**Kick-off: six-axis robot arm on a mobile pedestal**

A rental firm wants small handling robots to hire out by the week to workshops that load machines and pack parts. Its units travel from van to site to store, are set up by one technician, get knocked by pallets and may not be anchored to a customer's floor. We plan 150 a year.

What the firm needs:
- 7 kg at the tool face, out to 800 mm from the waist axis, and at least 300° of swing at the waist.
- Repeatability within ±0.05 mm.
- 200°/s on every axis when the arm is bolted to a fixed table, and 80°/s at waist and shoulder on its own pedestal. There, no foot may lift in a move, an emergency stop or a fault.
- A floor space of 1.0 × 1.0 m, on floors up to 20 mm uneven, and no more than 85 kg complete.
- It holds still with the power off, and still knows its position after six months in store.
- Nothing runs along the outside of the arm that a customer can snag.

What it must fit:
- Grippers with an ISO 9409-1-31.5-4-M5 flange, two 4 mm air lines and a 12-pole signal connection.
- Customers' tables, drilled for four M10 bolts on a 176 mm square.
- The firm's controller cabinets: 200 V servo supply, 2,200 W of motors in all, through a size 16 B multipole connector.

Use is indoors and dry.

Parts and labour should stay under €9,000, without the cabinet.

We have lathes, mills, saws, a laser, welding, a paint shop and an assembly hall. Foundries, forges, moulders, extruders, printing bureaus, spinners and gear cutters in the region take our outside work, and catalogue drive parts come from the usual distributors.

**Design reasoning**

**Standing without anchors**

The pedestal worries me before the arm does. With the arm level and 7 kg on the flange, everything beyond the shoulder weighs about 27 kg and pulls the stand over with about 130 N m. Acceleration comes on top. I expect 83 kg for the complete unit, so with payload 883 N holds it down.

A plain 530 mm plate with feet at its edge has a lever of 265 mm: 883 × 0.265 = 234 N m. That barely covers the 230 N m that I expect from moves and stops, and a drive fault, below, asks for 374. Ballasting it to that takes 144 kg with payload, so 137 kg for the unit, and the limit is 85. So I spread the feet instead. Four outriggers of 40 × 40 × 3 tube carry feet on a 930 mm square. The tipping line is then 465 mm out, and 883 × 0.465 gives 410 N m. Over the pads the stand measures 995 mm.

The floor plate is the ballast, at 12 mm. One of 8 mm would leave the unit at 74 kg, and 81 × 9.81 × 0.465 = 370 N m is too little for the fault.

If one foot takes everything, the weakest place is the tube's inner bolt hole, 476 mm from the stud: 883 × 0.476 = 420 N m. On the 3,400 mm³ that the holes leave of the tube's section modulus, that makes 124 MPa without any help from the plate, and S235 yields at 235. A 25 × 25 × 2 tube has 620 mm³ there and would fold.

On this stand the controller holds waist and shoulder to 90°/s and 70 N m of accelerating torque. I estimate 230 N m at the floor from that, still to be tested. Stops ramp down on the same torque before the brakes close. On a table J2 goes to 125°, but here the controller ends it at 98°, where the bare tool face still passes 13 mm over the floor plate; a gripper would strike it. Backward J2 goes to −105°, and there a hanging forearm would take the tool face 372 × sin 15° + 470 = 566 mm below the shoulder, which stands only 535 mm over the plate. So the controller must also bar the tool from the plate; that is still to be set up.

Four casters hang 1 mm clear of a level floor. The feet are wound up a little to roll the unit, and their outriggers then catch it if it tilts. Wound right up, the pads clear the floor by 9 mm, so they can catch on a rougher one.

**Getting the harness through turning joints**

Nothing may hang outside, and that decides the layout. An arm with its links side by side is simpler to cast, but the harness then has to pass through the shoulder gear, and the motor can no longer sit in line with it. At shoulder and elbow I use forks. One cheek carries the reducer; the other carries a bearing on a hollow support, and the harness passes through it.

At the waist the harness rises through a hollow reducer, inside an acetal tube with a 33 mm bore. The motor therefore stands beside the axis and drives by belt, 1:1. The forearm's roll axis is built the same way, with an 18 mm bore and a 44:36 belt drive. Nylon guides line the other turning places.

The shoulder motor sits inside the upper arm's hub, in line with its gear. At the elbow that fails: the gear ends 79 mm from the centre plane, and a 120 mm motor behind it reaches 199 mm, while the arm's widest half is 118. So the elbow motor lies across the upper arm and drives a belt over 150 mm.

A motor in the wrist itself saves a belt and a bevel stage, but takes power and encoder cables across the wrist pitch, where customers knock the arm most. I keep both wrist motors in the forearm. The flange is driven by belt, cross shaft and a mitre pair ahead of its 50:1 reducer. The price is that pitching the wrist also turns the flange drive, and the controller has to subtract it.

**Torque, axis by axis**

±0.05 mm calls for gears without play, so all six axes have strain-wave reducers. I count a gripper's centre of mass 50 mm beyond the flange, or 50 mm off its axis.

- J1 carries no gravity on a level floor. The payload's inertia is 7 × 0.931² = 6.1 kg m², about 10 with the arm. The axis gives 137 N m rated and 330 peak.
- J2: the payload asks 68.7 N × 0.841 m = 58 N m, and the links bring that to an estimated 117, or 120 with the gripper's offset. It has 137 rated, 350 peak.
- J3: 68.7 × 0.469 = 32 N m from the payload, about 51 in all, or 54 with the gripper's offset, against 67.
- J4 and J5: 68.7 × 0.134 = 9.2 N m from the payload, against 17.5.
- J6: 68.7 × 0.05 = 3.4 N m against 5.4.

The motors are 750, 750, 400 and three of 100 W, which uses up the cabinet's 2,200 W. Taking 3,000 rpm as rated speed, the shoulder motor gives 2.39 N m; × 120 × 0.7 is 200 N m, so the gear sets the limit. Each motor has a spring brake and a multi-turn encoder.

The bolted joint at J2's output needs care. Eight M6 screws on an 88 mm circle, at no less than 6.4 kN each and a friction of 0.15, hold 8 × 6,400 × 0.15 × 0.044 = 338 N m, just under the 350 peak. A diamond-coated shim with a friction of 0.4 brings it to 901. J1, J3 and J5 get shims too.

Shoulder, forearm roll and wrist pitch have a second bearing besides the reducer's own. The elbow has no room for a housed size 25 reducer, so it takes the bare gear set and runs in two ball bearings set against each other. The upper arm's neck, 98 × 103 mm outside with 6 mm walls, sees about 5 MPa at J2's peak. Casting and stiffness set its walls, not strength.

**What 150 a year allows**

The six main housings are sand castings in A356. Die casting makes thinner walls, but six dies at perhaps €40,000 each, over the 450 arms of three years, add €530 to every one. Milling the upper arm from solid starts with a 34 kg billet. Sand asks for 1.2° of draft, 2.5 mm of machining stock and cores that leave through the bearing bores and windows.

The upper arm's two covers are one shape turned over, and so are the forearm's. That makes 300 of each a year, enough for a simple ABS mould. The remaining covers occur once each and are sintered in PA12. Knocked covers come off with screws.

Supports, rings and the J4 shaft are turned from 6061; motor and gear plates are milled. The stand is sawn tube and laser-cut plate.

**Building and mending it**

The stand is welded, painted and bolted up. The base is built upside and underside, takes the turret, and is wired and closed with its hatch before it goes on the stand. Upper arm, elbow, forearm and wrist follow in order, and the gears of shoulder, elbow and wrist pitch enter through their forks' cheeks. The forearm is bolted to its shaft through four holes in the wrist fork's crotch, which are then plugged. The harness is two looms, joined at three keyed connectors under an upper-arm cover.

Two backup cells sit on a lid at the back, each with its own fuse and diode, so one can be changed while the other keeps the encoders' count.

**Check against the brief**

- 7 kg at 800 mm: met by calculation with the flange turned outward, 881 mm. With the tool pointing straight down it is 797.5; the brief sets no direction, and a tilt of 2° makes it 797.5 + 83.5 × sin 2° = 800.4.
- Waist swing: met, 340° against 300°.
- Repeatability: to be tested.
- Speed: 225°/s at the slowest axis on a table and 90°/s on the stand, by calculation; to be tested under load.
- No foot lifts: missed if J2's drive runs away, otherwise to be tested. Moves and emergency stops put 230 N m on the floor, and the stand holds 90 × 9.81 × 0.465 = 410. In a drive fault, a brake that drops at speed on J2 puts about 374 N m there for 0.07 s. That is why the column is only 200 mm long: the stop pushes at the shoulder with 27 kg × 0.44 m × 22 rad/s² = 260 N, and 100 mm more lever would make it 400. All six brakes share one 24 V supply; the sum for all dropping at once is still missing. A runaway J2 drive is worse: its 350 N m peak and the arm's push, 631 mm up, together pass 410 and lift a foot, so the drives need a torque limit that no such fault overrides. A test has to drop the brakes of J1 and J2 at speed, and then all six at once. On J1 a dropped brake slews the stand, and the points must then be taught again. Anchors would cure that, but floors can't be drilled. J1 carries no gravity on a level floor, so it needs a weaker brake, whose torque is still to be worked out.
- Floor space: met, 995 mm against 1,000. Uneven floors: met, the feet extend 28 mm against 20.
- One technician: not shown. The pads catch on a ramp, so do the firm's vans have tail lifts? Pallet knocks: not shown; the push that shifts the stand or bends an outrigger has to be worked out.
- Mass: 83 kg estimated, to be weighed.
- Holding without power: a brake on every motor, to be tested. Six months in store: at 0.3 mA one 2.5 Ah cell lasts 8,300 h, about 11 months; to be tested.
- Nothing outside: met as far as the forearm's service plate, where the harness ends at two air fittings and the 12-pin socket. Missed beyond it: the gripper's own lines hang over the wrist from there. A hollow wrist would need new gears: will the firm accept these lines in one sleeve, clamped to the forearm, with slack for the wrist and J6's turns limited to suit?
- Flange (four M5 on 31.5 mm), two 4 mm air lines, 12-pin signal connection, table bolts (176 mm square), supply (200 V, 2,200 W) and connector (16 B): met.
- Cost: not costed; quotes have to show it under €9,000. Sand castings, paired mouldings, stock tube and one type of 100 W motor for three axes serve it.

Weak spots I accept: a new J1 belt means lifting the robot off its stand, and a J4 belt means drawing the forearm's lines back into the elbow. The stops stay open. Only J1 has a hard stop beyond its software limits. Its nose bends in a full-speed crash, and the turret's lug must be inspected when the block is changed. I estimate up to 220 MPa at the lug's root. A356-T6 yields at 165 and breaks at 230, so the root must be thickened, and then a crash test has to show that it holds. J2 and J3 need stops too, or a runaway arm can strike someone beyond its limits; their crash loads have to be worked out. The side covers have no gaskets, so the arm must stay dry.

**What holds up the release**

The model that follows has neither the stops for J2 and J3 nor a sleeve for the gripper's lines. The stops and J1's lug, J1's brake, the drives' torque limit, the controller's bar over the floor plate, the test with dropped brakes, the costing and the firm's answers on the lines and vans hold up its release.

design.py (build123d, millimetres) builds the pieces and their assembly, and ends with product, the parts list, where each made piece names the folder of its shop programs. Its other words: bodies: what moves as one, the first standing still; joins: how the copies of a body hold; joints: a tree, each at 0 in the pose drawn; couples: gears, screws, belts and cables; cables: drawn only; order: each copy with the way it comes from, and how far; show: about six seconds of the product at work; yearly: how many are made in a year; spec: the ratings, loads, sizes and flows of such a product; drives: what moves each axis; tools: tool points with their payload. Part 1 of 5:

FILE: design.py
"""Six-axis industrial robot arm, 7 kg at 800 mm, on a mobile pedestal."""

import functools
import math
from bisect import bisect
from collections import namedtuple
from itertools import accumulate

from build123d import *


# ---------------------------------------------------------------- skeleton
SHOULDER_X, SHOULDER_Z = 40, 329  # J2, ahead of J1 and above the foot
ARM_L = 372  # J2 to J3
ELBOW_RISE = 20  # J3 to J4
FOREARM_L = 385  # J3 to the wrist centre
FLANGE_X = 83.5  # wrist centre to the tool face
POSE = {"J1": -23, "J2": 52.5, "J3": 79.5, "J4": -6, "J5": 50, "J6": 0}  # zero: facing -y, the arm straight up
TRAVEL = {"J1": (-170, 170), "J2": (-105, 98), "J3": (-90, 140), "J4": (-170, 170), "J5": (-120, 120), "J6": (-360, 360)}  # on the stand, where the controller must also bar the tool from the floor plate when J2 leans back; on a table J2 goes to 125, and the castings are shaped for that
SEAM = 1.5  # gap between links that turn on each other; both its faces are machined
STOCK = 2.5  # machining stock on the castings
DRAFT = math.tan(math.radians(1.2))
COVER_WALL = 3
EDGE_BREAK, SMALL_BREAK = 0.5, 0.3  # on the cut edges of pieces that are too large for the tumbler: the stand, and the forearm

# ---------------------------------------------------------------- stand
PLATE_W, PLATE_T, PLATE_Z = 530, 12, 84  # its thickness is the ballast
COLUMN_D, COLUMN_WALL, COLUMN_H = 185, 5, 200
TOP_W, TOP_T = 216, 6
TUBE_W, TUBE_WALL = 40, 3
# Distances from the column's axis; each outrigger starts under the column and carries its wall
CORNER_LEG = dict(start=70, end=680, bolts=(182, 267, 352), stud=657.6)  # the feet stand on a 930 mm square
CASTER_AT = [(x, y) for y in (-230, 230) for x in (-103, 103)]
CASTER_TRAIL, WHEEL_D, WHEEL_W = 32, 63, 22
SPARE_BOLT = (-233, -61)
SPARE_HOLES = [(233, -105), (233, 105), (-233, 105), (-107, -40), (107, -40), (-107, 40), (107, 40)]
PAD_D, PAD_H, STUD_TOP = 65, 17, 122
SLEEVE_D, SLEEVE_WALL, SLEEVE_HOLE = 15, 2, 15.5  # crush sleeves in the outriggers
STAND_H = PLATE_Z + PLATE_T + COLUMN_H + TOP_T

# ---------------------------------------------------------------- base
FOOT_W, FOOT_T, FOOT_R, FOOT_BOLTS = 206, 14, 12, 176
FOOT_SEAT_D, FOOT_SEAT_Z = 22, 12.5  # spot faces under the bolts
BONDING_AT = (64, 7.5)  # a thread in the foot's front edge, for the installer's earth strap
BARREL_R, BASE_H, BASE_WALL = 102, 170, 7
BOX_W, BOX_Y, BOX_H = 72, 170, 168  # half width, rear face and top of the connector box
BOX_SLOPE = ((150, BOX_H), (BOX_Y, 155))  # its roof falls to the rear, clear of the upper arm at the end of J2's range
DECK_Z = 162  # underside of the base's deck
J1_BELT_C, J1_PLATE_Z = 80, 141

# ---------------------------------------------------------------- turret
HUB_R, CHEEK_IN, CHEEK_OUT, SHOULDER_W, SHOULDER_FACE_R = 80, 66, 90, 114, 62
SADDLE_Z, SHOULDER_COVER_Z = 233, 204
J1_FACE_Z, J1_WALL, WELL_D = 200, 8, 106
# height, half width, front, rear, fullness
TURRET_ROWS = [(167, 102, 102, -102, 2), (200, 102, 102, -102, 2), (216, 105, 100, -98, 2.3), (234, 109.5, 93, -86, 3.2), (256, 112.5, 92, -64, 4.8), (278, 113, 100, -44, 6), (300, 112, 105, -32, 5.5), (322, 106, 100, -24, 4)]
LIP = ((102.5, 204), (86, SADDLE_Z))  # the sloping flat in front of the saddle
LIP_R, SADDLE_WALL = 20, 6  # the saddle rounds into that flat, clear of the upper arm at the end of J2's range
# The J1 stop lug, a wedge: its top at the tip and at the skirt, how far it stands out, half width, and the radius at its root
J1_LUG_Z, J1_LUG_OUT, J1_LUG_HALF, J1_LUG_ROOT_R = (181, 193), 10, 9, 7
J1_LUG_BACKING = (84, -26, 98, 26, 6)  # the skirt is thickened behind it, up to the deck
# The blocks on the cheeks: outline, and how far out each ends. The first carries J2's zero mark.
J2_LUGS = [((36, 400, 62, 411, 2), 86), ((44, 405, 56, 421, 2), 75), ((116, 324, 122.5, 340, 1.5), -74)]

# ---------------------------------------------------------------- upper arm
FORK_X, FORK_IN, ARM_SEAM_Y, CROTCH_X, ELBOW_R = 183, 61, 78, 261, 52
ARM_WALL, ARM_EDGE_R = 6, 10
# place, half width, half height, corner radius
NECK_ROWS = [(30, 53, 62, 16), (58, 52, 59, 16), (95, 49, 51.5, 18), (135, 49, 52, 18), (160, 54, 54, 17), (175, 66, 55.5, 14), (FORK_X, 80, 56, 10)]
NECK_ROOM = [(30, 46, 55, 12), (58, 45, 52, 12), (95, 43, 45.5, 12), (135, 43, 46, 12), (160, 47, 48, 11), (178, 57, 49.5, 10), (192, 61, 49.5, 10)]
FORK_ROWS = [(FORK_X, 118, 56), (ARM_L, 100, 53.2)]
BEVEL_X = 212  # where the covers' flat face ends
ARM_COVER_SCREWS = [(x, s * z) for x, z in ((197, 48.5), (300, 47.5), (365, 47)) for s in (1, -1)]
J2_WALL_Y, J2_SCREW_WALL = (38, 54), 8  # the wall between motor and reducer, and what is left of it under the sunk screws
J3_BELT_C, J3_PLATE_Y, J3_SEAT_Y = 150, 71, 72
EYE_X, EYE_Z, EYE_THREAD_L = 173, 52.5, 13  # a blind M8 in the arm's back for a swivel eye; the robot hangs upright from it with J2 at 30 and J3 at 140

# ---------------------------------------------------------------- elbow housing
J4_SEAM_X, ELBOW_WALL = 97, 6
# place, half width, underside, top, fullness below
ELBOW_ROWS = [(-92, 54, -70, 54, 2.8), (-50, 55.5, -74, 55.5, 3), (0, 56.5, -74, 56.5, 3), (44, 55.5, -74, 55.5, 3), (72, 53.5, -58, 53.5, 2.3), (90, 52.2, -52.5, 52.2, 2), (J4_SEAM_X + STOCK + 1, 52, -52, 52, 2)]
CAP_X, CAP_TILT, CAP_T = -50, 23, 13
CAP_SCREWS = [(s * y, z) for y, z in ((32, 37), (44, -40)) for s in (1, -1)]
J3_FACE_Y, J3_WALL, J4_WALL_X, J4_BELT_C, J4_MOTOR_X = 40, 8, (52, 60), 42, 29

# ---------------------------------------------------------------- forearm and wrist
FOREARM_X, FOREARM_WALL, FOREARM_FLANGE = J4_SEAM_X + SEAM, 5.5, 9
FOREARM_SEAM_Y, FOREARM_COVER_X, WRIST_FORK_IN, WRIST_CROTCH_X = 46, 145, 35.5, 329
FOREARM_COVER_GAP = 0.8  # at the covers' rear end, where the gate leaves its vestige
# place, half width, half height, fullness
FOREARM_ROWS = [(FOREARM_X - STOCK - 1, 52, 52.3, 2), (112, 52, 52.3, 2), (130, 53.5, 52, 2.25), (150, 58, 51.5, 2.9), (175, 66, 51.3, 3.7), (215, 73, 51.3, 4.4), (265, 75.5, 51.3, 4.8), (305, 73.5, 50, 4.9), (345, 69.5, 44.3, 5.1), (374, 66.5, 40, 5.3), (FOREARM_L, 66, 39.3, 5.4)]
FOREARM_COVER_SCREWS = [(x, s * z) for x, z in ((168, 36), (255, 41), (355, 36)) for s in (1, -1)]
TIP_SCREW_R = 27.5  # the cheek's nose is too thin for a thread, so the covers' last screw goes into the J5 gear plate and the J6 cartridge
SERVICE_PLATE, SERVICE_Z, SERVICE_T, SERVICE_PLAY = (151, -21, 217, 21, 4), 48.5, 3, 0.4
SERVICE_SCREWS = [(x, y) for x in (157.5, 210.5) for y in (-16, 16)]
SOCKET_X, SOCKET_PITCH, SOCKET_FLANGE_T, AIR_AT = 173.5, 17, 2, [(197, -8.5), (197, 8.5)]
TOOL_PAD, TOOL_PAD_Z, TOOL_PAD_HOLES = (283, -21, 297, 21, 2), 53, [(290, -13), (290, 13)]
PRY_SLOT, PRY_DEPTH = (380, 35, 390, 43, 1.6), 1.5  # in one cheek's rim, under the cover's edge
J5_BELT_C, J6_BELT_C, J5_SEAT_Y, J5_FACE_Y, J5_WALL = 156, 96, 42, 20, 7
WRIST_R, WRIST_W, NOSE_R, NOSE_X = 38, 34.5, 33, 46
TOOL_D, TOOL_T = 40, 11

# ---------------------------------------------------------------- drives
# Strain wave reducers; a size is the teeth's pitch diameter in tenths of an inch. Depths count from the output face.
# bolts: circle, count, thread, first angle. seal: the depth of the O ring.
# J1, J2, J4 and J6 are flanged units, and J5 a light unit without a flange, each with its crossed roller bearing.
# The elbow has no room for a housed size 25, so J3 is the bare gear set, and the joint runs in two ball bearings.
Reducer = namedtuple("Reducer", "size ratio out_d body_d flange_d flange length pilot_d bolts out_bolts out_depth pin spigot_d shaft_d shaft_bore shaft_end seal grams")
REDUCERS = {
    "J1": Reducer(32, 100, 104, 118, 142, (22, 30), 38, 118, (131, 12, 5, 15), (88, 8, 6, 22.5), 10, (44, 5), 70, 45, 37, 57, 33.5, 3000),
    "J2": Reducer(32, 120, 104, 118, 142, (22, 30), 42, 118, (131, 12, 5, 15), (88, 8, 6, 22.5), 10, (44, 5), 70, 30, 19, 0, 17, 3000),
    "J3": Reducer(25, 100, 40, 67, 85, (24, 34), 39, 60, (75, 12, 4, 15), (30, 8, 6, 22.5), 8, (17, 3), 16, 14, 0, 53, 0, 650),
    "J4": Reducer(20, 80, 60, 72, 90, (18, 24), 32, 62, (82, 12, 3, 0), (46, 8, 4, 22.5), 8, (23, 3), 32, 30, 21, 49, 27.5, 850),
    "J5": Reducer(17, 80, 48, 63, 63, (26, 26), 29.5, 48, (56, 8, 3, 22.5), (32, 8, 3, 22.5), 7, (16, 3), 16, 8, 0, 40, 21, 400),
    "J6": Reducer(14, 50, 40, 52, 66, (21.5, 26.5), 38, 44, (59, 8, 3, 22.5), (30, 4, 4, 0), 7, (15.75, 5), 14, 6, 0, 65, 30, 450),
}
SPIGOT_H, PIN_PROUD, CORD, PLAY = 3, 3.5, 1.5, 0.02
# The pin that clocks a housed unit's output is pressed into the driven piece, which an anvil can back, so that the unit's bearing takes no pressing force.
# Far from the pilot it is a diamond pin, relieved toward the pilot; its collar stops in a counterbore, where the output traps it.
Pin = namedtuple("Pin", "kind length holder")
PINS = {
    "J1": Pin("Diamond pin", 10, "Turret"),
    "J2": Pin("Diamond pin", 10, "Upper arm"),
    "J3": Pin("Dowel", 10, "J3 reducer output"),
    "J4": Pin("Diamond pin", 10, "J4 shaft"),
    "J5": Pin("Dowel", 10, "Wrist body"),
    "J6": Pin("Dowel", 8, "Tool flange"),
}
PIN_GRIP, COLLAR_W, COLLAR_T, COLLAR_SUNK = 0.02, 1, 1.5, 1.6
# These outputs bear on diamond friction shims, with a friction of 0.4 or more, so that they do not slip at the low end of their screws' preload
SHIMMED, SHIM_T = ("J1", "J2", "J3", "J5"), 0.2
J2_FACE_Y, J4_FACE_X = J2_WALL_Y[1], J4_WALL_X[1] + REDUCERS["J4"].flange[1]
J2_SEAT_Y, CHEEK_SEAT_Y = (J2_FACE_Y + depth for depth in REDUCERS["J2"].flange)
J3_SPLINE_Y, J5_BACK_Y, J5_THREAD_L = [J3_FACE_Y + depth for depth in REDUCERS["J3"].flange], J5_FACE_Y + REDUCERS["J5"].flange[1], 7
J2_HUB_L, J2_HUB_WALL, SCREW_PLUG_D, SCREW_PLUG_L = 12, 4, 12, 6
# The plates that hold the J3 and J5 reducers against turning: from and to along the link, half width, nose radius, screws and their thread
GearPlate = namedtuple("GearPlate", "start end half nose screws thread")
GEAR_PLATES = {
    "J3": GearPlate(-65, 42.5, 42.5, 42, [(x, s * y) for x, y in ((-51, 8), (-41, 32), (-58, 32)) for s in (1, -1)], 5),
    "J5": GearPlate(-50, 32, 31, 29, [(x, s * y) for x, y in ((-44, 8), (-38, 27)) for s in (1, -1)], 4),
}
GEAR_PLATE_T, GEAR_PLATE_R = 4, 5
# AC servo motors of the short type. lengths: stator, brake, encoder. plug: the middle of its connector, behind the flange.
# The 100 W and 750 W motors are ordered with a short shaft.
Motor = namedtuple("Motor", "side pilot_d circle bolts thread flange lengths encoder_d shaft_d shaft_l plug grams")
MOTORS = {
    750: Motor(80, 70, 90, 4, 5, 8, (66, 34, 25), 50, 19, 26, 33, (1700, 650, 420, 110)),
    400: Motor(60, 50, 70, 4, 4, 6, (62, 34, 24), 44, 14, 30, 79, (820, 320, 280, 80)),
    100: Motor(40, 30, 46, 2, 4, 4, (50, 28, 18), 36, 8, 15, 64, (310, 110, 130, 40)),
}
# One hybrid connector on each motor's side: width, length and height over the frame, of the plug and of the socket under it
SERVO_PLUG, SERVO_SOCKET = (20, 22, 14), (16, 18, 5)
PLUG_WAY_W = SERVO_PLUG[0] + 6  # the notches through which they pass
# Keys by shaft: width, height above it. DIN 6885 keys: a size up on the 8 mm shafts, as the servos have them, and smaller ones on the thin hollow shafts.
# Each key fills its keyway, h9 in JS9, and a set screw opposite holds each hub along its shaft.
KEYS = {6: (2, 0.8), 8: (3, 1.2), 14: (5, 2), 19: (6, 2.5), 30: (4, 1.5), 45: (6, 2.5)}
KEY_ROOM = 0.3
# Motor plates: length along the belt, width, thickness, and the slots' pattern and thread
Plate = namedtuple("Plate", "watts length width thick slots thread")
J1_PLATE, J3_PLATE, WRIST_PLATE = Plate(750, 84, 110, 8, (24, 96), 5), Plate(400, 64, 84, 6, (40, 72), 4), Plate(100, 42, 64, 4, (20, 54), 3)
SLOT_TRAVEL, J4_BRACKET_T, J4_BRACKET_W, J4_POST_W = 3, 4, 59.5, 8.5
J4_POSTS = [(-25.5, -25.5), (25.5, -25.5)]
# HTD belts by pitch, and their pulleys' grooves, ISO 13050 H5M and H3M: width, pitch line above the pulley's tips, back, the belt's tooth (height and radius),
# the groove's depth, its radii at root and tip, and the teeth's length on the pulley
Belt = namedtuple("Belt", "width offset back tooth depth root tip face")
HTD = {5: Belt(9, 0.57, 1.7, (2.06, 1.49), 2.2, 1.6, 0.5, 10.5), 3: Belt(6, 0.38, 1.2, (1.22, 0.87), 1.3, 0.92, 0.3, 7)}
HTD_FLANK = 7  # degrees
Pulley = namedtuple("Pulley", "pitch teeth bore hub screw")
PULLEYS = {
    "J1 motor pulley": Pulley(5, 40, 19, 0, (4, 6)),
    "J1 reducer pulley": Pulley(5, 40, 45, 0, (4, 6)),
    "J3 pulley": Pulley(5, 24, 14, 0, (4, 6)),
    "J4 reducer pulley": Pulley(3, 44, 30, 0, (3, 4)),
    "Wrist pulley": Pulley(3, 36, 8, 0.7, (3, 6)),
}
PULLEY_FLANGE, PULLEY_RIM, PULLEY_HUB_D, PULLEY_STOCK = 1.8, 2.5, 10.5, 0.15
BELT_RISE = {"J1": 13, "J3": 11.25, "J4": 7, "J5": 6.5, "J6": 6.5}  # from a motor's face to its pulley's teeth
FACING = ("J1", "J4")  # motor and reducer lie on opposite sides of the belt
MITRE_TEETH, MITRE_MODULE, MITRE_FACE, MITRE_MOUNT, MITRE_HUB_D, MITRE_SCREW_Z = 20, 1, 4.5, 20, 15, 16.5
BEARINGS = {"6824": (120, 150, 16), "6815": (75, 95, 10), "6814": (70, 90, 10), "6810": (50, 65, 7), "6807": (35, 47, 7), "688": (8, 16, 5)}  # all sealed, 2RS
# Each seat is so much under its outer ring. H7 on that size is the ring's N7 in the warm J2 hub, M7 in the elbow, and about K7 in the wrist.
BEARING_GRIP = {"6824": 0.05, "6815": 0.035, "6814": 0.035, "6810": 0.03, "6807": 0.02, "688": 0.01}
# A unit's own bearing locates its joint. The second bearing finds its place along its journal, and in a fork the journal finds its place before it is screwed down.
# J3's two bearings stand against each other, shimmed free of play; the shims are left out
FLOAT, CHEEK_PLAY = 0.5, 0.1
CHEEK_BORE, CHEEK_FLANGE_D, CHEEK_FLANGE_T, CHEEK_BOLTS, J2_SUPPORT_BORE = 126, 149, 8, (137, 12, 5, 15), 112
# The idle cheeks of elbow and wrist: pilot, flange and bolts
Idler = namedtuple("Idler", "pilot_d flange_d bolts")
J3_IDLER, J5_IDLER = Idler(68, 86, (77, 10, 4, 18)), Idler(48, 62, (55.5, 8, 3, 22.5))
J3_BEARING_Y, J3_SLEEVE_T, J3_SLEEVE_BORE = 56.5, 7, 66
FORK_FACES = {"J2": (159, 165), "J3": (102, 112), "J5": (75, 83)}  # inside each fork: the cast pad, and the cut that faces it
SHOULDER_COVER_CIRCLE, SHOULDER_COVER_ANGLES = 138, (120, 180, 210)
J4_SHAFT_X, J4_SHAFT_BOLTS, J4_SHAFT_PIN, J4_SHAFT_PILOT, FOREARM_BORE = 101, (62, 4, 5, 45), (-31, 4), 81, 44
ACCESS_D = 9  # plugged holes in the wrist fork's crotch, for the forearm's screws and their driver
CARTRIDGE_Y = (22, 50)
CROSS_KEYS = {6: (14, 8), 8: (55.5, 6)}  # on the cross shaft, by journal: middle and length
LID_T, LID_R, LID_TAB, LID_SCREWS = 3, 56, (-70, -32, -40, 32, 7), [(-62, -25), (-62, 25)]
LID_SPIGOT_H, LID_CORD = 5.6, 2.5
LID_GROOVE_D, LID_SEAL_Z = WELL_D - 1.6 * LID_CORD, SADDLE_Z - 3  # the O ring is squeezed by a fifth
STOP_Y, STOP_W, STOP_H, STOP_SUNK, STOP_SCREWS = (104.5, 122, 142), (10, 68), 22, 6, [(-24, 132), (24, 132)]  # a T: its nose, then its head
STOP_ROOT_Y, STOP_SLOT_W = 130, 9  # a slot on each side carries the nose on into the head
BUFFER_W, BUFFER_H, BUFFER_T = 8, 13, 2

# ---------------------------------------------------------------- electrics in the base
HATCH, HATCH_T, HATCH_Z = (-66, -69, 66, 144, 12), 1.5, 6.5
HATCH_SCREWS = [(s * 61.5, y) for y in (-45, 38, 120) for s in (-1, 1)]
PANEL, PANEL_T = (-71, 10, 71, 153.5, 8), 3
BATTERY_LID, BATTERY_LID_T, BATTERY_WINDOW, BATTERY_LID_PITCH = (-67, 91, 67, 143, 4), 1.5, (-57, 97, 57, 137, 3), (124, 40)
PANEL_SCREWS = [(x, z) for x in (-56, 0, 56) for z in (20, 147.5)]
PLUG_Z, PLUG_CUT, PLUG_PITCH = 50, (86, 35), (103, 32)  # Han 16 B bulkhead housing
INLET_AT, AIR_THREAD, EARTH_AT = [(18, 82), (44, 82)], 10, (-54, 82)
BOARD_AT, BOARD_W, BOARD_H, BOARD_T, BOARD_PITCH, STANDOFF_H = (30, 117), 50, 36, 1.6, (42, 28), 8
BOARD_PLUGS = [(-15, -6), (-15, 6), (14, 0)]  # the two cells, and the encoders
HOLDER_AT, HOLDER_L, HOLDER_PITCH, CELL_PITCH = (-27, 117), 56, 30, 18

# ---------------------------------------------------------------- harness clips and earth screws
# A rubber-lined clip on each link: its opening, the face that it lies on, the middle of its loop there, and where its tab points on that face
Clip = namedtuple("Clip", "width height way level at tab")
ARM_WEB_Y, CLIP_WALL, CLIP_W, CLIP_TAB = 68, 2, 10, 5.5
CLIP_SPACER, CLIP_PEDESTAL = 4, 8  # under the clips of turret and upper arm
CLIPS = {
    "frame": Clip(25, 25, "+Z", HATCH_Z, (38, 5), (-1, 0)),
    "turret": Clip(39, 13, "+Z", J1_FACE_Z + J1_WALL + CLIP_SPACER, (-5, -29.5), (-6, 1)),
    "upper arm": Clip(20, 20, "-Y", -ARM_WEB_Y - CLIP_PEDESTAL, (309, 0), (0, 1)),
    "elbow": Clip(20, 20, "-X", 8, (-36, -12), (0, 1)),
    "forearm": Clip(16, 16, "-Y", 8, (158, 0), (0, -1)),
}
TIE_Y, TIE_W, TIE_T, TIE_REACH = -41, 5, 1, 54.5  # round the J2 motor and the harness
# Nylon guides keep the harness off the metal where J2, J3 and J4 turn: throat, the radius of the bell mouth, flange, and screws
Guide = namedtuple("Guide", "throat bell flange_d screws")
GUIDES = {
    "J2": Guide(109, 10, 148, (138, (0, 90, 150))),
    "J3": Guide(37, 10, 66, (62, (72, 252))),
    "J4": Guide(17.5, 18, 0, (72, (54, 126))),
}
GUIDE_WALL, GUIDE_PLAY, J3_SUPPORT_BORE = 1.5, 0.2, 44
LINER_PLAY, LINER_END_PLAY = 0.05, 0.2  # of the J1 and J4 tubes: round the land in the output's bore, and over the flange
J2_APRON_R, J2_APRON_ANGLES = (80.5, 83), (220, 285)  # over the cheek's lower edge
J4_GUIDE_X, J4_GUIDE_ANGLE, J4_GUIDE_WEB, J4_GUIDE_LEG_D = (24, 31.3), 60, 3.3, 9  # its throat, and how far round its bell goes
# The in-line connectors between the base's loom and the forearm's stand side by side in a holder under the upper arm's cover
LOOM_X, LOOM_Y, LOOM_PITCH = 260, -88, 11
LOOM_LINES = {"J5": -LOOM_PITCH, "signal": 0, "J6": LOOM_PITCH}
LOOM_SOCKET, LOOM_PLUG, LOOM_SOCKET_BACK, LOOM_PLUG_DEPTH = (16, 19, 8), (14, 16, 5.5), 6, 8  # length, height and width
LOOM_WALL, LOOM_FOOT, LOOM_SCREW = 3, (256, -18, 315, 29, 4), (274, 23)
# An earth screw on a bare, machined face of each link: the face, its place there, and where the lugs of the wire that comes and of the one that goes point
Earth = namedtuple("Earth", "way level at lugs")
EARTHS = {
    "frame": Earth("+Y", 151.5, (-58, 36), ((2, 1), (3, -1))),
    "turret": Earth("+Z", J1_FACE_Z + J1_WALL, (31, 31), ((-3, -1), (-1, -3))),
    "upper arm": Earth("-Y", -ARM_WEB_Y - 1, (280, -33), ((-1, 0), (1, 1))),
    "elbow": Earth("-X", J4_WALL_X[0], (0, 35), ((-3, 1), (3, 1))),
    "forearm": Earth("-Y", -FOREARM_SEAM_Y, (205, -30), ((-4, 3),)),
}
LUG_T, LUG_L, LUG_H, EARTH_SPOT_D = 0.8, 12, 3.8, 13


# ---------------------------------------------------------------- geometry helpers
WAYS = {"+X": (1, 0, 0), "-X": (-1, 0, 0), "+Y": (0, 1, 0), "-Y": (0, -1, 0), "+Z": (0, 0, 1), "-Z": (0, 0, -1)}
SIDES = (("+Y", 1), ("-Y", -1))


def spot(way, level, u=0, v=0):
    """The point at that level along an axis; u and v are the two other coordinates, in their order."""
    return Vector({"X": (level, u, v), "Y": (u, level, v), "Z": (u, v, level)}[way[-1]])


def face_at(way, level, u=0, v=0):
    """The plane there that looks that way."""
    return Plane(spot(way, level, u, v), x_dir=spot(way, 0, 1, 0), z_dir=WAYS[way])


def ring(d, count, start=0, at=(0, 0)):
    """The points of a bolt circle."""
    turns = [math.radians(start + 360 * k / count) for k in range(count)]
    return [(at[0] + d / 2 * math.cos(t), at[1] + d / 2 * math.sin(t)) for t in turns]


def corners(a, b, at=(0, 0)):
    """The four corners of an a x b pattern."""
    return [(at[0] + i * a / 2, at[1] + j * b / 2) for i, j in ((-1, -1), (1, -1), (1, 1), (-1, 1))]


def rod(axis, d, start, end, at=(0, 0), end_d=None):
    """A cylinder or cone along an axis, between two levels."""
    plane = face_at(("+" if end > start else "-") + axis[-1], start, *at)
    return Solid.make_cone(d / 2, end_d / 2, abs(end - start), plane) if end_d else Solid.make_cylinder(d / 2, abs(end - start), plane)


def rounded(points, radii):
    """A closed outline through points in space, with a radius at each corner."""
    points, ends, edges = [Vector(p) for p in points], [], []
    for k, (p, r) in enumerate(zip(points, radii)):
        a, b = (points[k - 1] - p).normalized(), (points[(k + 1) % len(points)] - p).normalized()
        half = math.acos(a.dot(b)) / 2
        ends.append((p + a * (r / math.tan(half)), p + (a + b).normalized() * (r / math.sin(half) - r), p + b * (r / math.tan(half))))
    for k, r in enumerate(radii):
        edges += [Edge.make_three_point_arc(*ends[k])] if r else []
        edges.append(Edge.make_line(ends[k][2], ends[(k + 1) % len(ends)][0]))
    return Wire(edges)


def prism(axis, outline, start, end):
    """A block along an axis, between two levels. outline: u0, v0, u1, v1 and the corners' radius."""
    u0, v0, u1, v1, r = outline
    rim = rounded([spot(axis, start, u, v) for u, v in ((u0, v0), (u1, v0), (u1, v1), (u0, v1))], [r] * 4)
    return Solid.extrude(Face(rim), spot(axis, end - start))


def grown(outline, by):
    return (outline[0] - by, outline[1] - by, outline[2] + by, outline[3] + by, outline[4] + by)


def boss(axis, outline, start, end):
    """The same block with draft: it has that outline at its end."""
    rims = [prism(axis, o, level, level + 1).faces().sort_by(Axis((0, 0, 0), spot(axis, 1)))[0].outer_wire() for o, level in ((grown(outline, DRAFT * abs(end - start)), start), (outline, end))]
    return Solid.make_loft(rims, ruled=True)


def spun(profile, axis="Z", at=(0, 0)):
    """The solid of a half section of (radius, level) or (radius, level, corner radius) about an axis."""
    rim = rounded([spot(axis, p[1], at[0] + p[0], at[1]) for p in profile], [p[2] if len(p) > 2 else 0 for p in profile])
    return Solid.revolve(Face(rim), 360, Axis(spot(axis, 0, *at), spot(axis, 1)))


def drum(r, half, at=(0, 0)):
    """A barrel about Y, of radius r at its ends, with draft from the parting."""
    return spun([(0, -half), (r, -half), (r + DRAFT * half, 0), (r, half), (0, half)], "Y", at)


def oval(x, half, low, high, below, above, mid, lean=0):
    """A section across X, widest at the height mid. below, above: 2 is an ellipse, 6 nearly square. lean: draft from y = 0."""
    fine = []
    for k in range(401):
        c, s = math.cos(k * math.pi / 400), math.sin(k * math.pi / 400) * (0 < k < 400)
        rise, power = (high - mid, above) if c > 0 else (low - mid, below)
        y = half * s ** (2 / power)
        fine.append((y, mid + (rise - math.copysign(lean * y, rise)) * abs(c) ** (2 / power)))
    run = [0, *accumulate(math.dist(a, b) for a, b in zip(fine, fine[1:]))]
    points = [fine[0]]
    for s in (run[-1] * k / 16 for k in range(1, 16)):
        i = bisect(run, s) - 1
        points.append(tuple(a + (b - a) * (s - run[i]) / (run[i + 1] - run[i]) for a, b in zip(fine[i], fine[i + 1])))
    step = run[-1] / 16
    return Wire([Edge.make_spline([Vector(x, side * y, z) for y, z in (*points, fine[-1])], [Vector(0, way * side * step, -lean * step) for way in (1, -1)], parameters=list(range(17)), scale=False) for side in (1, -1)])


def slab(x, half, high, r):
    """A section across X with round corners; top and underside have draft from y = 0."""
    edge = high - DRAFT * half
    return rounded([(x, 0, high), (x, half, edge), (x, half, -edge), (x, 0, -high), (x, -half, -edge), (x, -half, edge)], [0, r, r, 0, r, r])


def even(rows, count):
    """Rows at even steps, on curves that pass through the given ones and never overshoot them."""
    steps = [math.hypot(b[0] - a[0], b[1] - a[1]) for a, b in zip(rows, rows[1:])]
    rates = [[(v - u) / h for u, v in zip(a, b)] for a, b, h in zip(rows, rows[1:], steps)]
    slopes = [rates[0], *([2 * p * q / (p + q) if p * q > 0 else 0 for p, q in zip(a, b)] for a, b in zip(rates, rates[1:])), rates[-1]]
    out = []
    for i in range(count - 1):
        s, k = i * sum(steps) / (count - 1), 0
        while s > steps[k]:
            s, k = s - steps[k], k + 1
        t, h = s / steps[k], steps[k]
        out.append([(1 + 2 * t) * (1 - t) ** 2 * a + t * (1 - t) ** 2 * h * p + t * t * (3 - 2 * t) * b + t * t * (t - 1) * h * q for a, b, p, q in zip(rows[k], rows[k + 1], slopes[k], slopes[k + 1])])
    return [*out, rows[-1]]


def round_end(section, x):
    """The half barrel about Y that closes a limb at x: the upper half of its last section, swung round."""
    upper = Face(section).split(Plane.XY, keep=Keep.TOP).face()
    return Solid.revolve(upper, 180, Axis((x, 0, 0), (0, 1, 0)))


def beyond(way, level):
    """All that lies past a level."""
    return prism(way, (-600, -600, 600, 600, 0), level, level + 600 * sum(WAYS[way]))


def past_roof(way, level, half):
    """All that lies past an end face with draft from y = 0; the face is at that level where it is half wide."""
    out = Vector(WAYS[way])
    ridge, side = spot(way, level) + out * DRAFT * half, Vector(0, 200, 0) - out * DRAFT * 200
    along = out.cross(Vector(0, 1, 0)) * 200
    rim = [ridge, ridge + side, ridge + side + out * 200, ridge - side + out * 200, ridge + side - Vector(0, 400, 0)]
    return Solid.extrude(Face(Wire.make_polygon([p - along for p in rim])), along * 2)


def one(shape):
    """The solid that a boolean leaves."""
    return max(shape.solids(), key=lambda s: s.volume)


# ---------------------------------------------------------------- the skin, from which castings and covers are cut
@functools.cache
def turret_neck(wall=0):
    """The turret's flow from the round skirt into the cheeks."""
    rows = [(z, half - wall, wall - front, -rear - wall, n) for z, half, front, rear, n in TURRET_ROWS]
    upright = Plane((0, 0, 0), x_dir=(0, 0, 1), z_dir=(-1, 0, 0))
    return Solid.make_loft([upright * oval(z, half, low, high, n, n, (low + high) / 2) for z, half, low, high, n in even(rows, 14)])


def shoulder_disc(wall=0):
    """Both cheeks with their covers, as one disc about J2."""
    rim, edge, face = HUB_R - wall, 96 - wall * 0.4, SHOULDER_W - wall
    half = [(SHOULDER_FACE_R - wall * 0.4, face, 3), (rim + DRAFT * (CHEEK_IN - edge), edge + 2, 12)]
    return spun([(0, face), *half, (rim + DRAFT * CHEEK_IN, 0), *((r, -y, c) for r, y, c in half[::-1]), (0, -face)], "Y", (SHOULDER_X, SHOULDER_Z))


@functools.cache
def turret_skin(wall=0):
    return one(turret_neck(wall) + shoulder_disc(wall))


@functools.cache
def fork_skin(wall=0):
    """The upper arm's fork with both covers, before the gap is cut."""
    sections = [slab(x, half - wall, high - wall, ARM_EDGE_R - wall) for x, half, high in FORK_ROWS]
    body = Solid.make_loft(sections, ruled=True) + round_end(sections[-1], ARM_L)
    slope = (BEVEL_X - FORK_X) / (FORK_ROWS[0][1] - 2 - ARM_SEAM_Y)
    x = FORK_X + wall * math.hypot(1, slope)
    bevels = [[(x - 8 * slope, s * (ARM_SEAM_Y - 8)), (x + 60 * slope, s * (ARM_SEAM_Y + 60)), (FORK_X - 20, s * (ARM_SEAM_Y + 60))] for s in (1, -1)]
    return one(body.cut(*(Solid.extrude(Face(Wire.make_polygon([(*p, -70) for p in b])), (0, 0, 140)) for b in bevels)))


@functools.cache
def elbow_tube(wall=0):
    return Solid.make_loft([oval(x, half - wall, low + wall, high - wall, n, 2, 0, DRAFT * min(n - 2, 1)) for x, half, low, high, n in even(ELBOW_ROWS, 14)])


@functools.cache
def forearm_skin(wall=0):
    """The forearm with both covers, before the wrist's gap is cut."""
    sections = [oval(x, half - wall, wall - high, high - wall, n, n, 0, DRAFT * min(n - 2, 1)) for x, half, high, n in even(FOREARM_ROWS, 20)]
    return one(Solid.make_loft(sections) + round_end(sections[-1], FOREARM_L))


def crotch(x, half, high, r, end):
    """The gap of a fork: half wide, from a rounded crotch at x to past the end."""
    upper = [(end, high + 22), (x - r - 1, high + 22), (x - r - 1, high + 1.5), (x, high + 1.5)]
    outline = [*upper, *((u, -v) for u, v in upper[::-1])]
    return Solid.extrude(Face(rounded([(u, -half, v) for u, v in outline], [0, 0, 0, r, r, 0, 0, 0])), (0, 2 * half, 0))


BASE = Pos(0, 0, STAND_H)
TURRET = BASE * Rot(0, 0, POSE["J1"] - 90)
ARM = TURRET * Pos(SHOULDER_X, 0, SHOULDER_Z) * Rot(0, POSE["J2"] - 90, 0)
ELBOW = ARM * Pos(ARM_L, 0, 0) * Rot(0, POSE["J3"], 0) * Pos(0, 0, ELBOW_RISE)
FOREARM = ELBOW * Rot(POSE["J4"], 0, 0)
WRIST = FOREARM * Pos(FOREARM_L, 0, 0) * Rot(0, POSE["J5"], 0)
CAP = Pos(CAP_X, 0, 0) * Rot(0, CAP_TILT, 0)  # the rear cap's seam, on the elbow housing


# ---------------------------------------------------------------- machined features
# Each is cut from the side that "way" names, from "level" inward. cored: the hole that is there before.
Cut = namedtuple("Cut", "kind name way level at size depth cored through", defaults=(0, False))
PITCH = {2.5: 0.45, 3: 0.5, 4: 0.7, 5: 0.8, 6: 1, 8: 1.25, 10: 1.5, 12: 1.75}
CLEAR = {2.5: 2.9, 3: 3.4, 4: 4.5, 5: 5.5, 6: 6.6, 8: 9, 10: 11}
HEAD = {2.5: 4.5, 3: 5.5, 4: 7, 5: 8.5, 6: 10, 8: 13}
LEAD_IN = 0.5
CENTRE = (0, 0)


def facing(name, way, level, outline, depth=STOCK + 1):
    """A flat at that level, open on all sides."""
    return Cut("face", name, way, level + depth * sum(WAYS[way]), [CENTRE], outline, depth)


def pocket(name, way, level, outline, depth):
    return Cut("pocket", name, way, level, [CENTRE], outline, depth)


def bore(name, way, level, at, d, depth, cored=0):
    return Cut("bore", name, way, level, [at], d, depth, cored)


def seat(name, way, level, at, d, depth, cored=0, through=False):
    """An H7 bore with a lead-in."""
    return Cut("seat", name, way, level, [at], d, depth, cored, through)


def back_face(name, way, level, at, d, cored, depth=STOCK + 0.5):
    """The far side of a wall, or a wider bore beyond it, cut through its bore."""
    return Cut("back", name, way, level, [at], d, depth, cored)


def drilled(name, way, level, at, d, depth):
    return Cut("hole", name, way, level, at, d, depth, through=True)


def sunk(name, way, level, at, d, depth):
    return Cut("sink", name, way, level, at, d, depth)


def reamed(name, way, level, at, d, depth):
    return Cut("ream", name, way, level, at, d, depth, through=True)


def tapped(name, way, level, at, thread, depth, through=False):
    return Cut("tap", name, way, level, at, thread, depth, through=through)


def mark(name, way, level, start, end):
    """An engraved line, by which an axis is zeroed."""
    return Cut("mark", name, way, level, [start, end], 0, 0.7)


def broken(name, way, level, d):
    """A small chamfer on the round rim of a machined face."""
    return Cut("break", name, way, level, [CENTRE], d, SMALL_BREAK)


def flute(name, way, level, at, length):
    """A zero mark along a rim, cut with the side of a small mill."""
    return Cut("flute", name, way, level, [at], 2, length)


def clip_reach(clip):
    """From the middle of a clip's loop to its screw."""
    return clip.width / 2 + CLIP_WALL + CLIP_TAB


def clip_screw(body):
    clip = CLIPS[body]
    return tuple(a + b * clip_reach(clip) / math.hypot(*clip.tab) for a, b in zip(clip.at, clip.tab))


def clip_thread(body, depth, through=True):
    return tapped("Clip screw", CLIPS[body].way, CLIPS[body].level, [clip_screw(body)], 4, depth, through)


def guide_screws(joint):
    d, angles = GUIDES[joint].screws
    return [ring(d, 1, angle)[0] for angle in angles]


def earth_cuts(body, depth, through=True):
    """The spot face and the thread of an earth screw on a cast boss."""
    way, level, at, _ = EARTHS[body]
    return [sunk("Earth face", way, level + 3 * sum(WAYS[way]), [at], EARTH_SPOT_D, 3), tapped("Earth screw", way, level, [at], 4, depth, through)]


def fork_pads(joint, half, at):
    """Machining stock on the inner faces of a fork."""
    return [rod("Y", FORK_FACES[joint][0], s * (half - 2), s * (half + 1), at) for _, s in SIDES]


def bearing_seat(name):
    return BEARINGS[name][1] - BEARING_GRIP[name]


def circle_of(bolts, at=CENTRE):
    return ring(bolts[0], bolts[1], bolts[3], at)


def v_groove(start, end, up):
    side = (end - start).cross(up).normalized()
    return Solid.extrude(Face(Wire.make_polygon([start, start + (up + side) * 1.5, start + (up - side) * 1.5])), end - start)


def cutters(cuts):
    """What those features take away."""
    solids = []
    for cut in cuts:
        out = sum(WAYS[cut.way])
        floor = cut.level - out * (cut.depth + 0.5 * cut.through)
        for at in cut.at[:1 if cut.kind == "mark" else None]:
            if cut.kind == "mark":
                solids.append(v_groove(spot(cut.way, floor, *at), spot(cut.way, floor, *cut.at[1]), Vector(WAYS[cut.way])))
            elif cut.kind in ("face", "pocket"):
                solids.append(prism(cut.way, cut.size, cut.level, floor))
            elif cut.kind == "seat":
                r = cut.size / 2
                solids.append(spun([(0, cut.level), (r + LEAD_IN, cut.level), (r, cut.level - out * LEAD_IN), (r, floor), (0, floor)], cut.way, at))
            elif cut.kind == "break":
                r = cut.size / 2
                solids.append(spun([(r - cut.depth - 1, cut.level + out), (r + 1, floor - out), (r + 1, cut.level + out)], cut.way, at))
            elif cut.kind == "tap" and not cut.through:
                r, core, end = cut.size / 2, (cut.size - PITCH[cut.size]) / 2, floor - out * 2 * PITCH[cut.size]
                solids.append(spun([(0, cut.level), (r, cut.level), (r, floor), (core, floor), (core, end), (0, end)], cut.way, at))
            else:
                solids.append(rod(cut.way, cut.size, cut.level, floor, at))
    return solids


def machine(cuts, frame=Location()):
    """Takes the features out of the part that is being built: faces, then bores, then holes."""
    for kinds in (("face",), ("pocket",), ("bore", "back"), ("seat",), ("sink", "mark", "flute"), ("break",), ("hole", "ream", "tap")):
        if solids := cutters([cut for cut in cuts if cut.kind in kinds]):
            add([frame * solid for solid in solids], mode=Mode.SUBTRACT)


def collar_cuts(joint, way, level, at=CENTRE):
    """The counterbore for a diamond pin's collar."""
    r, d = REDUCERS[joint].pin
    return [sunk(f"{joint} pin collar", way, level, [(at[0] + r, at[1])], d + 2 * COLLAR_W + 0.5, COLLAR_SUNK)] * (PINS[joint].kind == "Diamond pin")


def output_cuts(joint, way, level, wall, at=CENTRE, pilot_depth=0, cored=0):
    """Pilot, screw holes and dowel hole of a wall that lies on a reducer's output."""
    gear = REDUCERS[joint]
    return [
        seat(f"{joint} output pilot", way, level, at, gear.spigot_d, pilot_depth or wall, cored, not pilot_depth),
        drilled(f"{joint} output screws", way, level, circle_of(gear.out_bolts, at), CLEAR[gear.out_bolts[2]], wall),
        reamed(f"{joint} dowel", way, level, [(at[0] + gear.pin[0], at[1])], gear.pin[1], wall),
        *collar_cuts(joint, way, level, at),
    ]


def housing_cuts(joint, way, level, wall, at=CENTRE, cored=0):
    """Pilot and threads of a wall that carries a reducer's flange."""
    gear = REDUCERS[joint]
    return [
        seat(f"{joint} reducer pilot", way, level, at, gear.pilot_d, wall, cored, True),
        tapped(f"{joint} reducer screws", way, level, circle_of(gear.bolts, at), gear.bolts[2], wall, True),
    ]


def idler_cuts(idler, face, level, inner, at):
    """Recess, pilot and threads of the cheek that carries a joint's second bearing."""
    return [
        bore("Flange recess", "-Y", -face, at, idler.flange_d + 0.4, face - level, idler.pilot_d - 6),
        seat("Support pilot", "-Y", -level, at, idler.pilot_d, level - inner + STOCK, idler.pilot_d - 6, True),
        tapped("Support screws", "-Y", -level, circle_of(idler.bolts, at), idler.bolts[2], level - inner, True),
    ]


def gear_plate_screws(joint, at=CENTRE):
    return [(at[0] + x, at[1] + y) for x, y in GEAR_PLATES[joint].screws]


def square(half, at=CENTRE):
    return (at[0] - half, at[1] - half, at[0] + half, at[1] + half, 0)


def motor_bolts(watts):
    return ring(MOTORS[watts].circle, MOTORS[watts].bolts, 45)


# ---------------------------------------------------------------- base: sand casting, parted at x = 0
J1_SLOTS, STOP_BOSS_Z = corners(*J1_PLATE.slots[::-1], (0, J1_BELT_C)), 150
BASE_CUTS = [
    facing("Underside", "-Z", 0, (-104, -105, 104, BOX_Y + 5, 0), 6),
    pocket("Relief under the foot", "-Z", 0, (-54, -118, 54, -50, 10), 3),
    pocket("Hatch recess", "-Z", 0, grown(HATCH, 0.5), HATCH_Z),
    drilled("Foot bolts", "-Z", 0, corners(FOOT_BOLTS, FOOT_BOLTS), CLEAR[10], FOOT_T + 1),
    tapped("Hatch screws", "-Z", HATCH_Z, HATCH_SCREWS, 3, 8.5, True),
    facing("Top", "+Z", BASE_H, (-104, -104, 104, STOP_Y[2] + 10, 0), 6),
    sunk("Seats of the foot bolts", "+Z", FOOT_T + 1, corners(FOOT_BOLTS, FOOT_BOLTS), FOOT_SEAT_D, FOOT_T + 1 - FOOT_SEAT_Z),
    pocket("Stop block pocket", "+Z", BASE_H, grown((-STOP_W[1] / 2, STOP_Y[1], STOP_W[1] / 2, STOP_Y[2], 4.5), 0.05), STOP_SUNK),
    *housing_cuts("J1", "+Z", BASE_H, BASE_H - DECK_Z, cored=112),
    tapped("Stop block screws", "+Z", BASE_H - STOP_SUNK, STOP_SCREWS, 8, BASE_H - STOP_SUNK - STOP_BOSS_Z, True),
    facing("Panel face", "+Y", BOX_Y, (-BOX_W - 1, -1, BOX_W + 1, BASE_H + 1, 0), 6),
    pocket("J1 motor pads", "+Y", J1_BELT_C + 21, (-64.5, J1_PLATE_Z - 22, 64.5, J1_PLATE_Z, 10.5), 41),
    tapped("Panel screws", "+Y", BOX_Y, PANEL_SCREWS, 4, 8, True),
    *earth_cuts("frame", 8, False),
    flute("J1 zero", "+Z", BASE_H, (-BARREL_R - 0.4, 0), 6),
]
# The motor plate's threads are blind, so that the deck is closed over belt and connectors
BASE_JIG_CUTS = [tapped("J1 motor plate screws", "-Z", J1_PLATE_Z, J1_SLOTS, J1_PLATE.thread, 14), tapped("Bonding thread", "-Y", -FOOT_W / 2, [BONDING_AT], 4, 8)]


def wedge(outline, half):
    """A block along X with draft from the parting at x = 0."""
    return boss("X", outline, 0, half) + boss("X", outline, 0, -half)


def roof_cutter(drop=0):
    """What lies over the slope of the box's roof."""
    (y0, z0), (y1, z1) = BOX_SLOPE
    slope = [(2 * y0 - y1, 2 * z0 - z1), (2 * y1 - y0, 2 * z1 - z0), (2 * y1 - y0, 2 * z0 - z1)]
    return Solid.make_loft([Wire.make_polygon([(x, y, z - drop + DRAFT * (BOX_W - abs(x))) for y, z in slope]) for x in (-BOX_W - 10, 0, BOX_W + 10)], ruled=True)

@functools.cache
def base_blank():
    flare, top = 14, BASE_H + STOCK
    with BuildPart() as blank:
        add(spun([(0, -6), (160, -6), (160, FOOT_T), (BARREL_R, FOOT_T, flare), (BARREL_R, top + 4), (0, top + 4)]))
        half, ridge = FOOT_W / 2, DRAFT * FOOT_W / 4
        plan = [(-half, ridge - half), (0, -ridge - half), (half, ridge - half), (half, half - ridge), (0, half + ridge), (-half, half - ridge)]
        add(Solid.extrude(Face(rounded([(x, y, -10) for x, y in plan], [FOOT_R, 0, FOOT_R] * 2)), (0, 0, 210)), mode=Mode.INTERSECT)
        add(wedge((-120, -2, 200, BASE_H + 2, 1), half + 1), mode=Mode.INTERSECT)
        gable = [(-BOX_W, -20), (BOX_W, -20), (BOX_W, BOX_H), (0, BOX_H + DRAFT * BOX_W), (-BOX_W, BOX_H)]
        box = Solid.extrude(Face(rounded([(x, 0, z) for x, z in gable], [0, 0, 8, 0, 8])), (0, BOX_Y + 10, 0))
        add(box & wedge((-10, -1.5, BOX_Y + 2, BOX_H + 10, 1), BOX_W + 1))
        add(roof_cutter(), mode=Mode.SUBTRACT)
        add(wedge((40, BOX_H - 3, STOP_Y[2] + 6, BASE_H + 1.5, 1), 56))  # pad for the stop block
    return one(blank.part)


@functools.cache
def base_core():
    inner, floor = BOX_W - BASE_WALL, 15
    with BuildPart() as core:
        add(spun([(0, floor), (BARREL_R - BASE_WALL, floor, 8), (BARREL_R - BASE_WALL, DECK_Z, 6), (0, DECK_Z)]))
        add(prism("Y", (-inner, floor, inner, DECK_Z, 3), 0, BOX_Y - 8))
        add([prism("Z", (s * J1_PLATE.slots[1] / 2 - 6, J1_BELT_C - 19, s * J1_PLATE.slots[1] / 2 + 6, J1_BELT_C + 19, 4), J1_PLATE_Z - 2, DECK_Z + 1) for s in (-1, 1)], mode=Mode.SUBTRACT)  # motor pads
        add(roof_cutter(BASE_WALL + 1), mode=Mode.SUBTRACT)
        add(prism("Z", (-STOP_W[1] / 2 - 4, STOP_Y[1] - 4, STOP_W[1] / 2 + 4, STOP_Y[2] + 4, 6), STOP_BOSS_Z, DECK_Z + 1), mode=Mode.SUBTRACT)  # boss under the stop block
        _, level, (x, z), _ = EARTHS["frame"]
        add(prism("Y", (-BOX_W, z - 5, x + 5, z + 5, 4.5), level - 12, level + 2), mode=Mode.SUBTRACT)  # earth boss
        add(prism("Z", (-57, -60, 57, 135, 8), -25, floor + 1))  # hatch opening and print
        add(prism("Y", (-inner, 26, inner, 142, 6), BOX_Y - 9, BOX_Y + 25))  # panel opening and print
        add(rod("Z", 112, DECK_Z - 1, BASE_H + 25))  # reducer opening and print
    return one(core.part)


def make_base():
    with BuildPart() as base:
        add(base_blank())
        add(base_core(), mode=Mode.SUBTRACT)
        machine(BASE_CUTS + BASE_JIG_CUTS)
    return base.part


# ---------------------------------------------------------------- turret: sand casting, parted at y = 0
SHOULDER = (SHOULDER_X, SHOULDER_Z)
TURRET_Z, CHEEK_BORES = BASE_H + SEAM, (REDUCERS["J2"].body_d, CHEEK_BORE)
TURRET_CUTS = [
    facing("Skirt", "-Z", TURRET_Z, square(114), 6),
    bore("J1 output face", "-Z", J1_FACE_Z - 4, CENTRE, REDUCERS["J1"].body_d + 4, 4 + SHIM_T, 56),
    *output_cuts("J1", "-Z", J1_FACE_Z + SHIM_T, J1_WALL - SHIM_T, pilot_depth=SPIGOT_H + 2 - SHIM_T, cored=56),
    bore("Harness way", "-Z", J1_FACE_Z + SPIGOT_H + 2, CENTRE, 62, J1_WALL, 56),
    back_face("Seat of the J1 screws", "-Z", J1_FACE_Z + J1_WALL, CENTRE, 102, 62),
    back_face("Bore for the lid's O ring", "-Z", SADDLE_Z - 7, CENTRE, WELL_D, 62, 8),
    tapped("Earth and clip screws", "-Z", J1_FACE_Z + SHIM_T, [EARTHS["turret"].at, clip_screw("turret")], 4, J1_WALL - SHIM_T, True),
    *(cut for (way, s), d in zip(SIDES, CHEEK_BORES) for cut in (
        pocket("Ledge under the cover", way, s * (CHEEK_OUT + 14), (-66, SHOULDER_COVER_Z, 66, SHOULDER_COVER_Z + 24, 10.5), 10),
        pocket("Cover face", way, s * (CHEEK_OUT + 4), (-80, SHOULDER_COVER_Z, 135, 425, 10.5), 4),
        back_face("Inner face of the cheek", way, s * CHEEK_IN, SHOULDER, FORK_FACES["J2"][1], d),
    )),
    bore("Flange recess", "+Y", CHEEK_OUT, SHOULDER, CHEEK_FLANGE_D + 1, CHEEK_OUT - CHEEK_SEAT_Y + 1, CHEEK_BORES[0] - 6),
    bore("J2 reducer recess", "+Y", CHEEK_SEAT_Y - 1, SHOULDER, REDUCERS["J2"].flange_d + 1, CHEEK_SEAT_Y - 1 - J2_SEAT_Y, CHEEK_BORES[0] - 6),
    seat("J2 reducer pilot", "+Y", J2_SEAT_Y, SHOULDER, CHEEK_BORES[0], J2_SEAT_Y - CHEEK_IN + STOCK, CHEEK_BORES[0] - 6, True),
    tapped("J2 reducer screws", "+Y", J2_SEAT_Y, circle_of(REDUCERS["J2"].bolts, SHOULDER), REDUCERS["J2"].bolts[2], J2_SEAT_Y - CHEEK_IN, True),
    bore("Flange recess", "-Y", -CHEEK_OUT, SHOULDER, CHEEK_FLANGE_D + 1, CHEEK_OUT - CHEEK_SEAT_Y, CHEEK_BORE - 6),
    seat("Support pilot", "-Y", -CHEEK_SEAT_Y, SHOULDER, CHEEK_BORE, CHEEK_SEAT_Y - CHEEK_IN + STOCK, CHEEK_BORE - 6, True),
    tapped("Support screws", "-Y", -CHEEK_SEAT_Y, circle_of(CHEEK_BOLTS, SHOULDER), CHEEK_BOLTS[2], 10),
    mark("J1 zero", "-Y", -BARREL_R, (0, TURRET_Z + 10), (0, TURRET_Z - 3)),
    mark("J2 zero", "+Z", J2_LUGS[0][0][3] + 0.2, (SHOULDER_X, J2_LUGS[0][1] - 2), (SHOULDER_X, CHEEK_IN - 5)),
]
LID_THREADS = tapped("Lid screws", "+Z", SADDLE_Z, LID_SCREWS, 3, 7)


def lip_cutter(wall=0):
    """What lies before the sloping flat."""
    (x0, z0), (x1, z1) = LIP
    slope = [(x0 + 8, z0 - 8 * (z1 - z0) / (x0 - x1)), (x1, z1), (x1 + 14, z1 + 40), (x0 + 30, z1 + 40)]
    return Solid.make_loft([Wire.make_polygon([(x - wall + DRAFT * (CHEEK_IN / 2 - abs(y)), y, z) for x, z in slope]) for y in (-CHEEK_IN - 10, 0, CHEEK_IN + 10)], ruled=True)


def over_lip(section):
    """A section across the saddle, swung down round its front edge until it runs out of the sloping flat."""
    (x0, z0), (x1, z1) = LIP
    slope = math.atan2(z1 - z0, x0 - x1)
    x = x1 + 1 - LIP_R * math.tan(slope / 2)
    return Solid.revolve(prism("X", section, x, x + 1).faces().sort_by(Axis.X)[0], math.degrees(slope), Axis((x, 0, z1 - LIP_R), (0, 1, 0)))


def j1_lug():
    """The wedge, with draft from y = 0. Its flanks and its slope sweep into the skirt, and its underside is faced with the skirt's."""
    (tip, root), out, inner, wide = J1_LUG_Z, BARREL_R + J1_LUG_OUT, BARREL_R - 4, J1_LUG_HALF + 14

    def section(y):
        grow = DRAFT * (J1_LUG_HALF - abs(y))
        outline = [(inner - 1, TURRET_Z - 4), (out + grow, TURRET_Z - 4), (out + grow, tip + grow / 2), (BARREL_R + grow, root + grow / 2), (inner + grow, root + 12), (inner - 1, root + 12)]
        return rounded([(x, y, z) for x, z in outline], [0, 0, 3, J1_LUG_ROOT_R, 0, 0])

    flank = [(inner, wide, 0), (BARREL_R, J1_LUG_HALF, J1_LUG_ROOT_R), (out + 2, J1_LUG_HALF, 0)]
    plan = [*flank, *((x, -y, r) for x, y, r in flank[::-1])]
    flanks = Solid.extrude(Face(rounded([(x, y, TURRET_Z - 5) for x, y, _ in plan], [r for _, _, r in plan])), (0, 0, 40))
    return one(Solid.make_loft([section(y) for y in (-wide - 1, 0, wide + 1)], ruled=True) & flanks)


@functools.cache
def turret_blank():
    with BuildPart() as blank:
        add(turret_skin())
        add(j1_lug())
        add(past_roof("-Z", TURRET_Z - 2, BARREL_R), mode=Mode.SUBTRACT)
        add([prism("Y", (-150, SHOULDER_COVER_Z + 1.5, 150, 450, 0), s * (CHEEK_OUT + STOCK), s * 130) for s in (1, -1)], mode=Mode.SUBTRACT)
        add(lip_cutter(), mode=Mode.SUBTRACT)
        for outline, end in J2_LUGS:
            add(boss("Y", outline, math.copysign(CHEEK_IN - 4, end), end))
    return one(blank.part)


@functools.cache
def turret_core():
    wall, well = 7, WELL_D / 2 - STOCK
    with BuildPart() as core:
        add(turret_neck(wall))
        add(beyond("-Z", J1_FACE_Z + J1_WALL + 2), mode=Mode.SUBTRACT)
        add(prism("X", (-CHEEK_IN - wall, SADDLE_Z - SADDLE_WALL, CHEEK_IN + wall, 500, 6), -150, 150), mode=Mode.SUBTRACT)
        add(over_lip((-CHEEK_IN - wall, SADDLE_Z - SADDLE_WALL, CHEEK_IN + wall, SADDLE_Z + LIP_R, 6)), mode=Mode.SUBTRACT)
        add(rod("Y", 2 * HUB_R - 2, -130, 130, SHOULDER), mode=Mode.SUBTRACT)
        add([beyond("+Z", 285), lip_cutter(wall)], mode=Mode.SUBTRACT)
        add([rod("Z", 10, SADDLE_Z - LID_THREADS.depth - 5, SADDLE_Z, at) for at in LID_SCREWS], mode=Mode.SUBTRACT)  # bosses
        add(spun([(0, 150), (95, 150), (95, J1_FACE_Z - 2, 5), (28, J1_FACE_Z - 2), (28, 215), (well, 215), (well, SADDLE_Z - STOCK - 0.8), (well + STOCK + 1.8, SADDLE_Z + 1), (0, SADDLE_Z + 1)]))  # skirt, and the well with a lead-in
        add(prism("Z", J1_LUG_BACKING, TURRET_Z - 2, J1_FACE_Z), mode=Mode.SUBTRACT)
        add(prism("X", (-CHEEK_IN, SADDLE_Z, CHEEK_IN, 430, 4), -110, 140) - fork_pads("J2", CHEEK_IN, SHOULDER))  # the fork's gap
        add(over_lip((-CHEEK_IN, SADDLE_Z, CHEEK_IN, SADDLE_Z + LIP_R, 4)))
        add([rod("Y", d - 6, 0, s * 115, SHOULDER) for (_, s), d in zip(SIDES, CHEEK_BORES)])
    return one(core.part)


def make_turret():
    with BuildPart() as turret:
        add(turret_blank())
        add(turret_core(), mode=Mode.SUBTRACT)
        machine([*TURRET_CUTS, LID_THREADS])
    return turret.part


# ---------------------------------------------------------------- upper arm: sand casting, parted at y = 0
HUB_W, ELBOW_AT, J3_MOTOR_AT = CHEEK_IN - SEAM, (ARM_L, 0), (ARM_L - J3_BELT_C, 0)
ARM_BORES = (REDUCERS["J3"].flange_d, J3_IDLER.pilot_d)
J2_SHIM_Y = J2_FACE_Y - SHIM_T
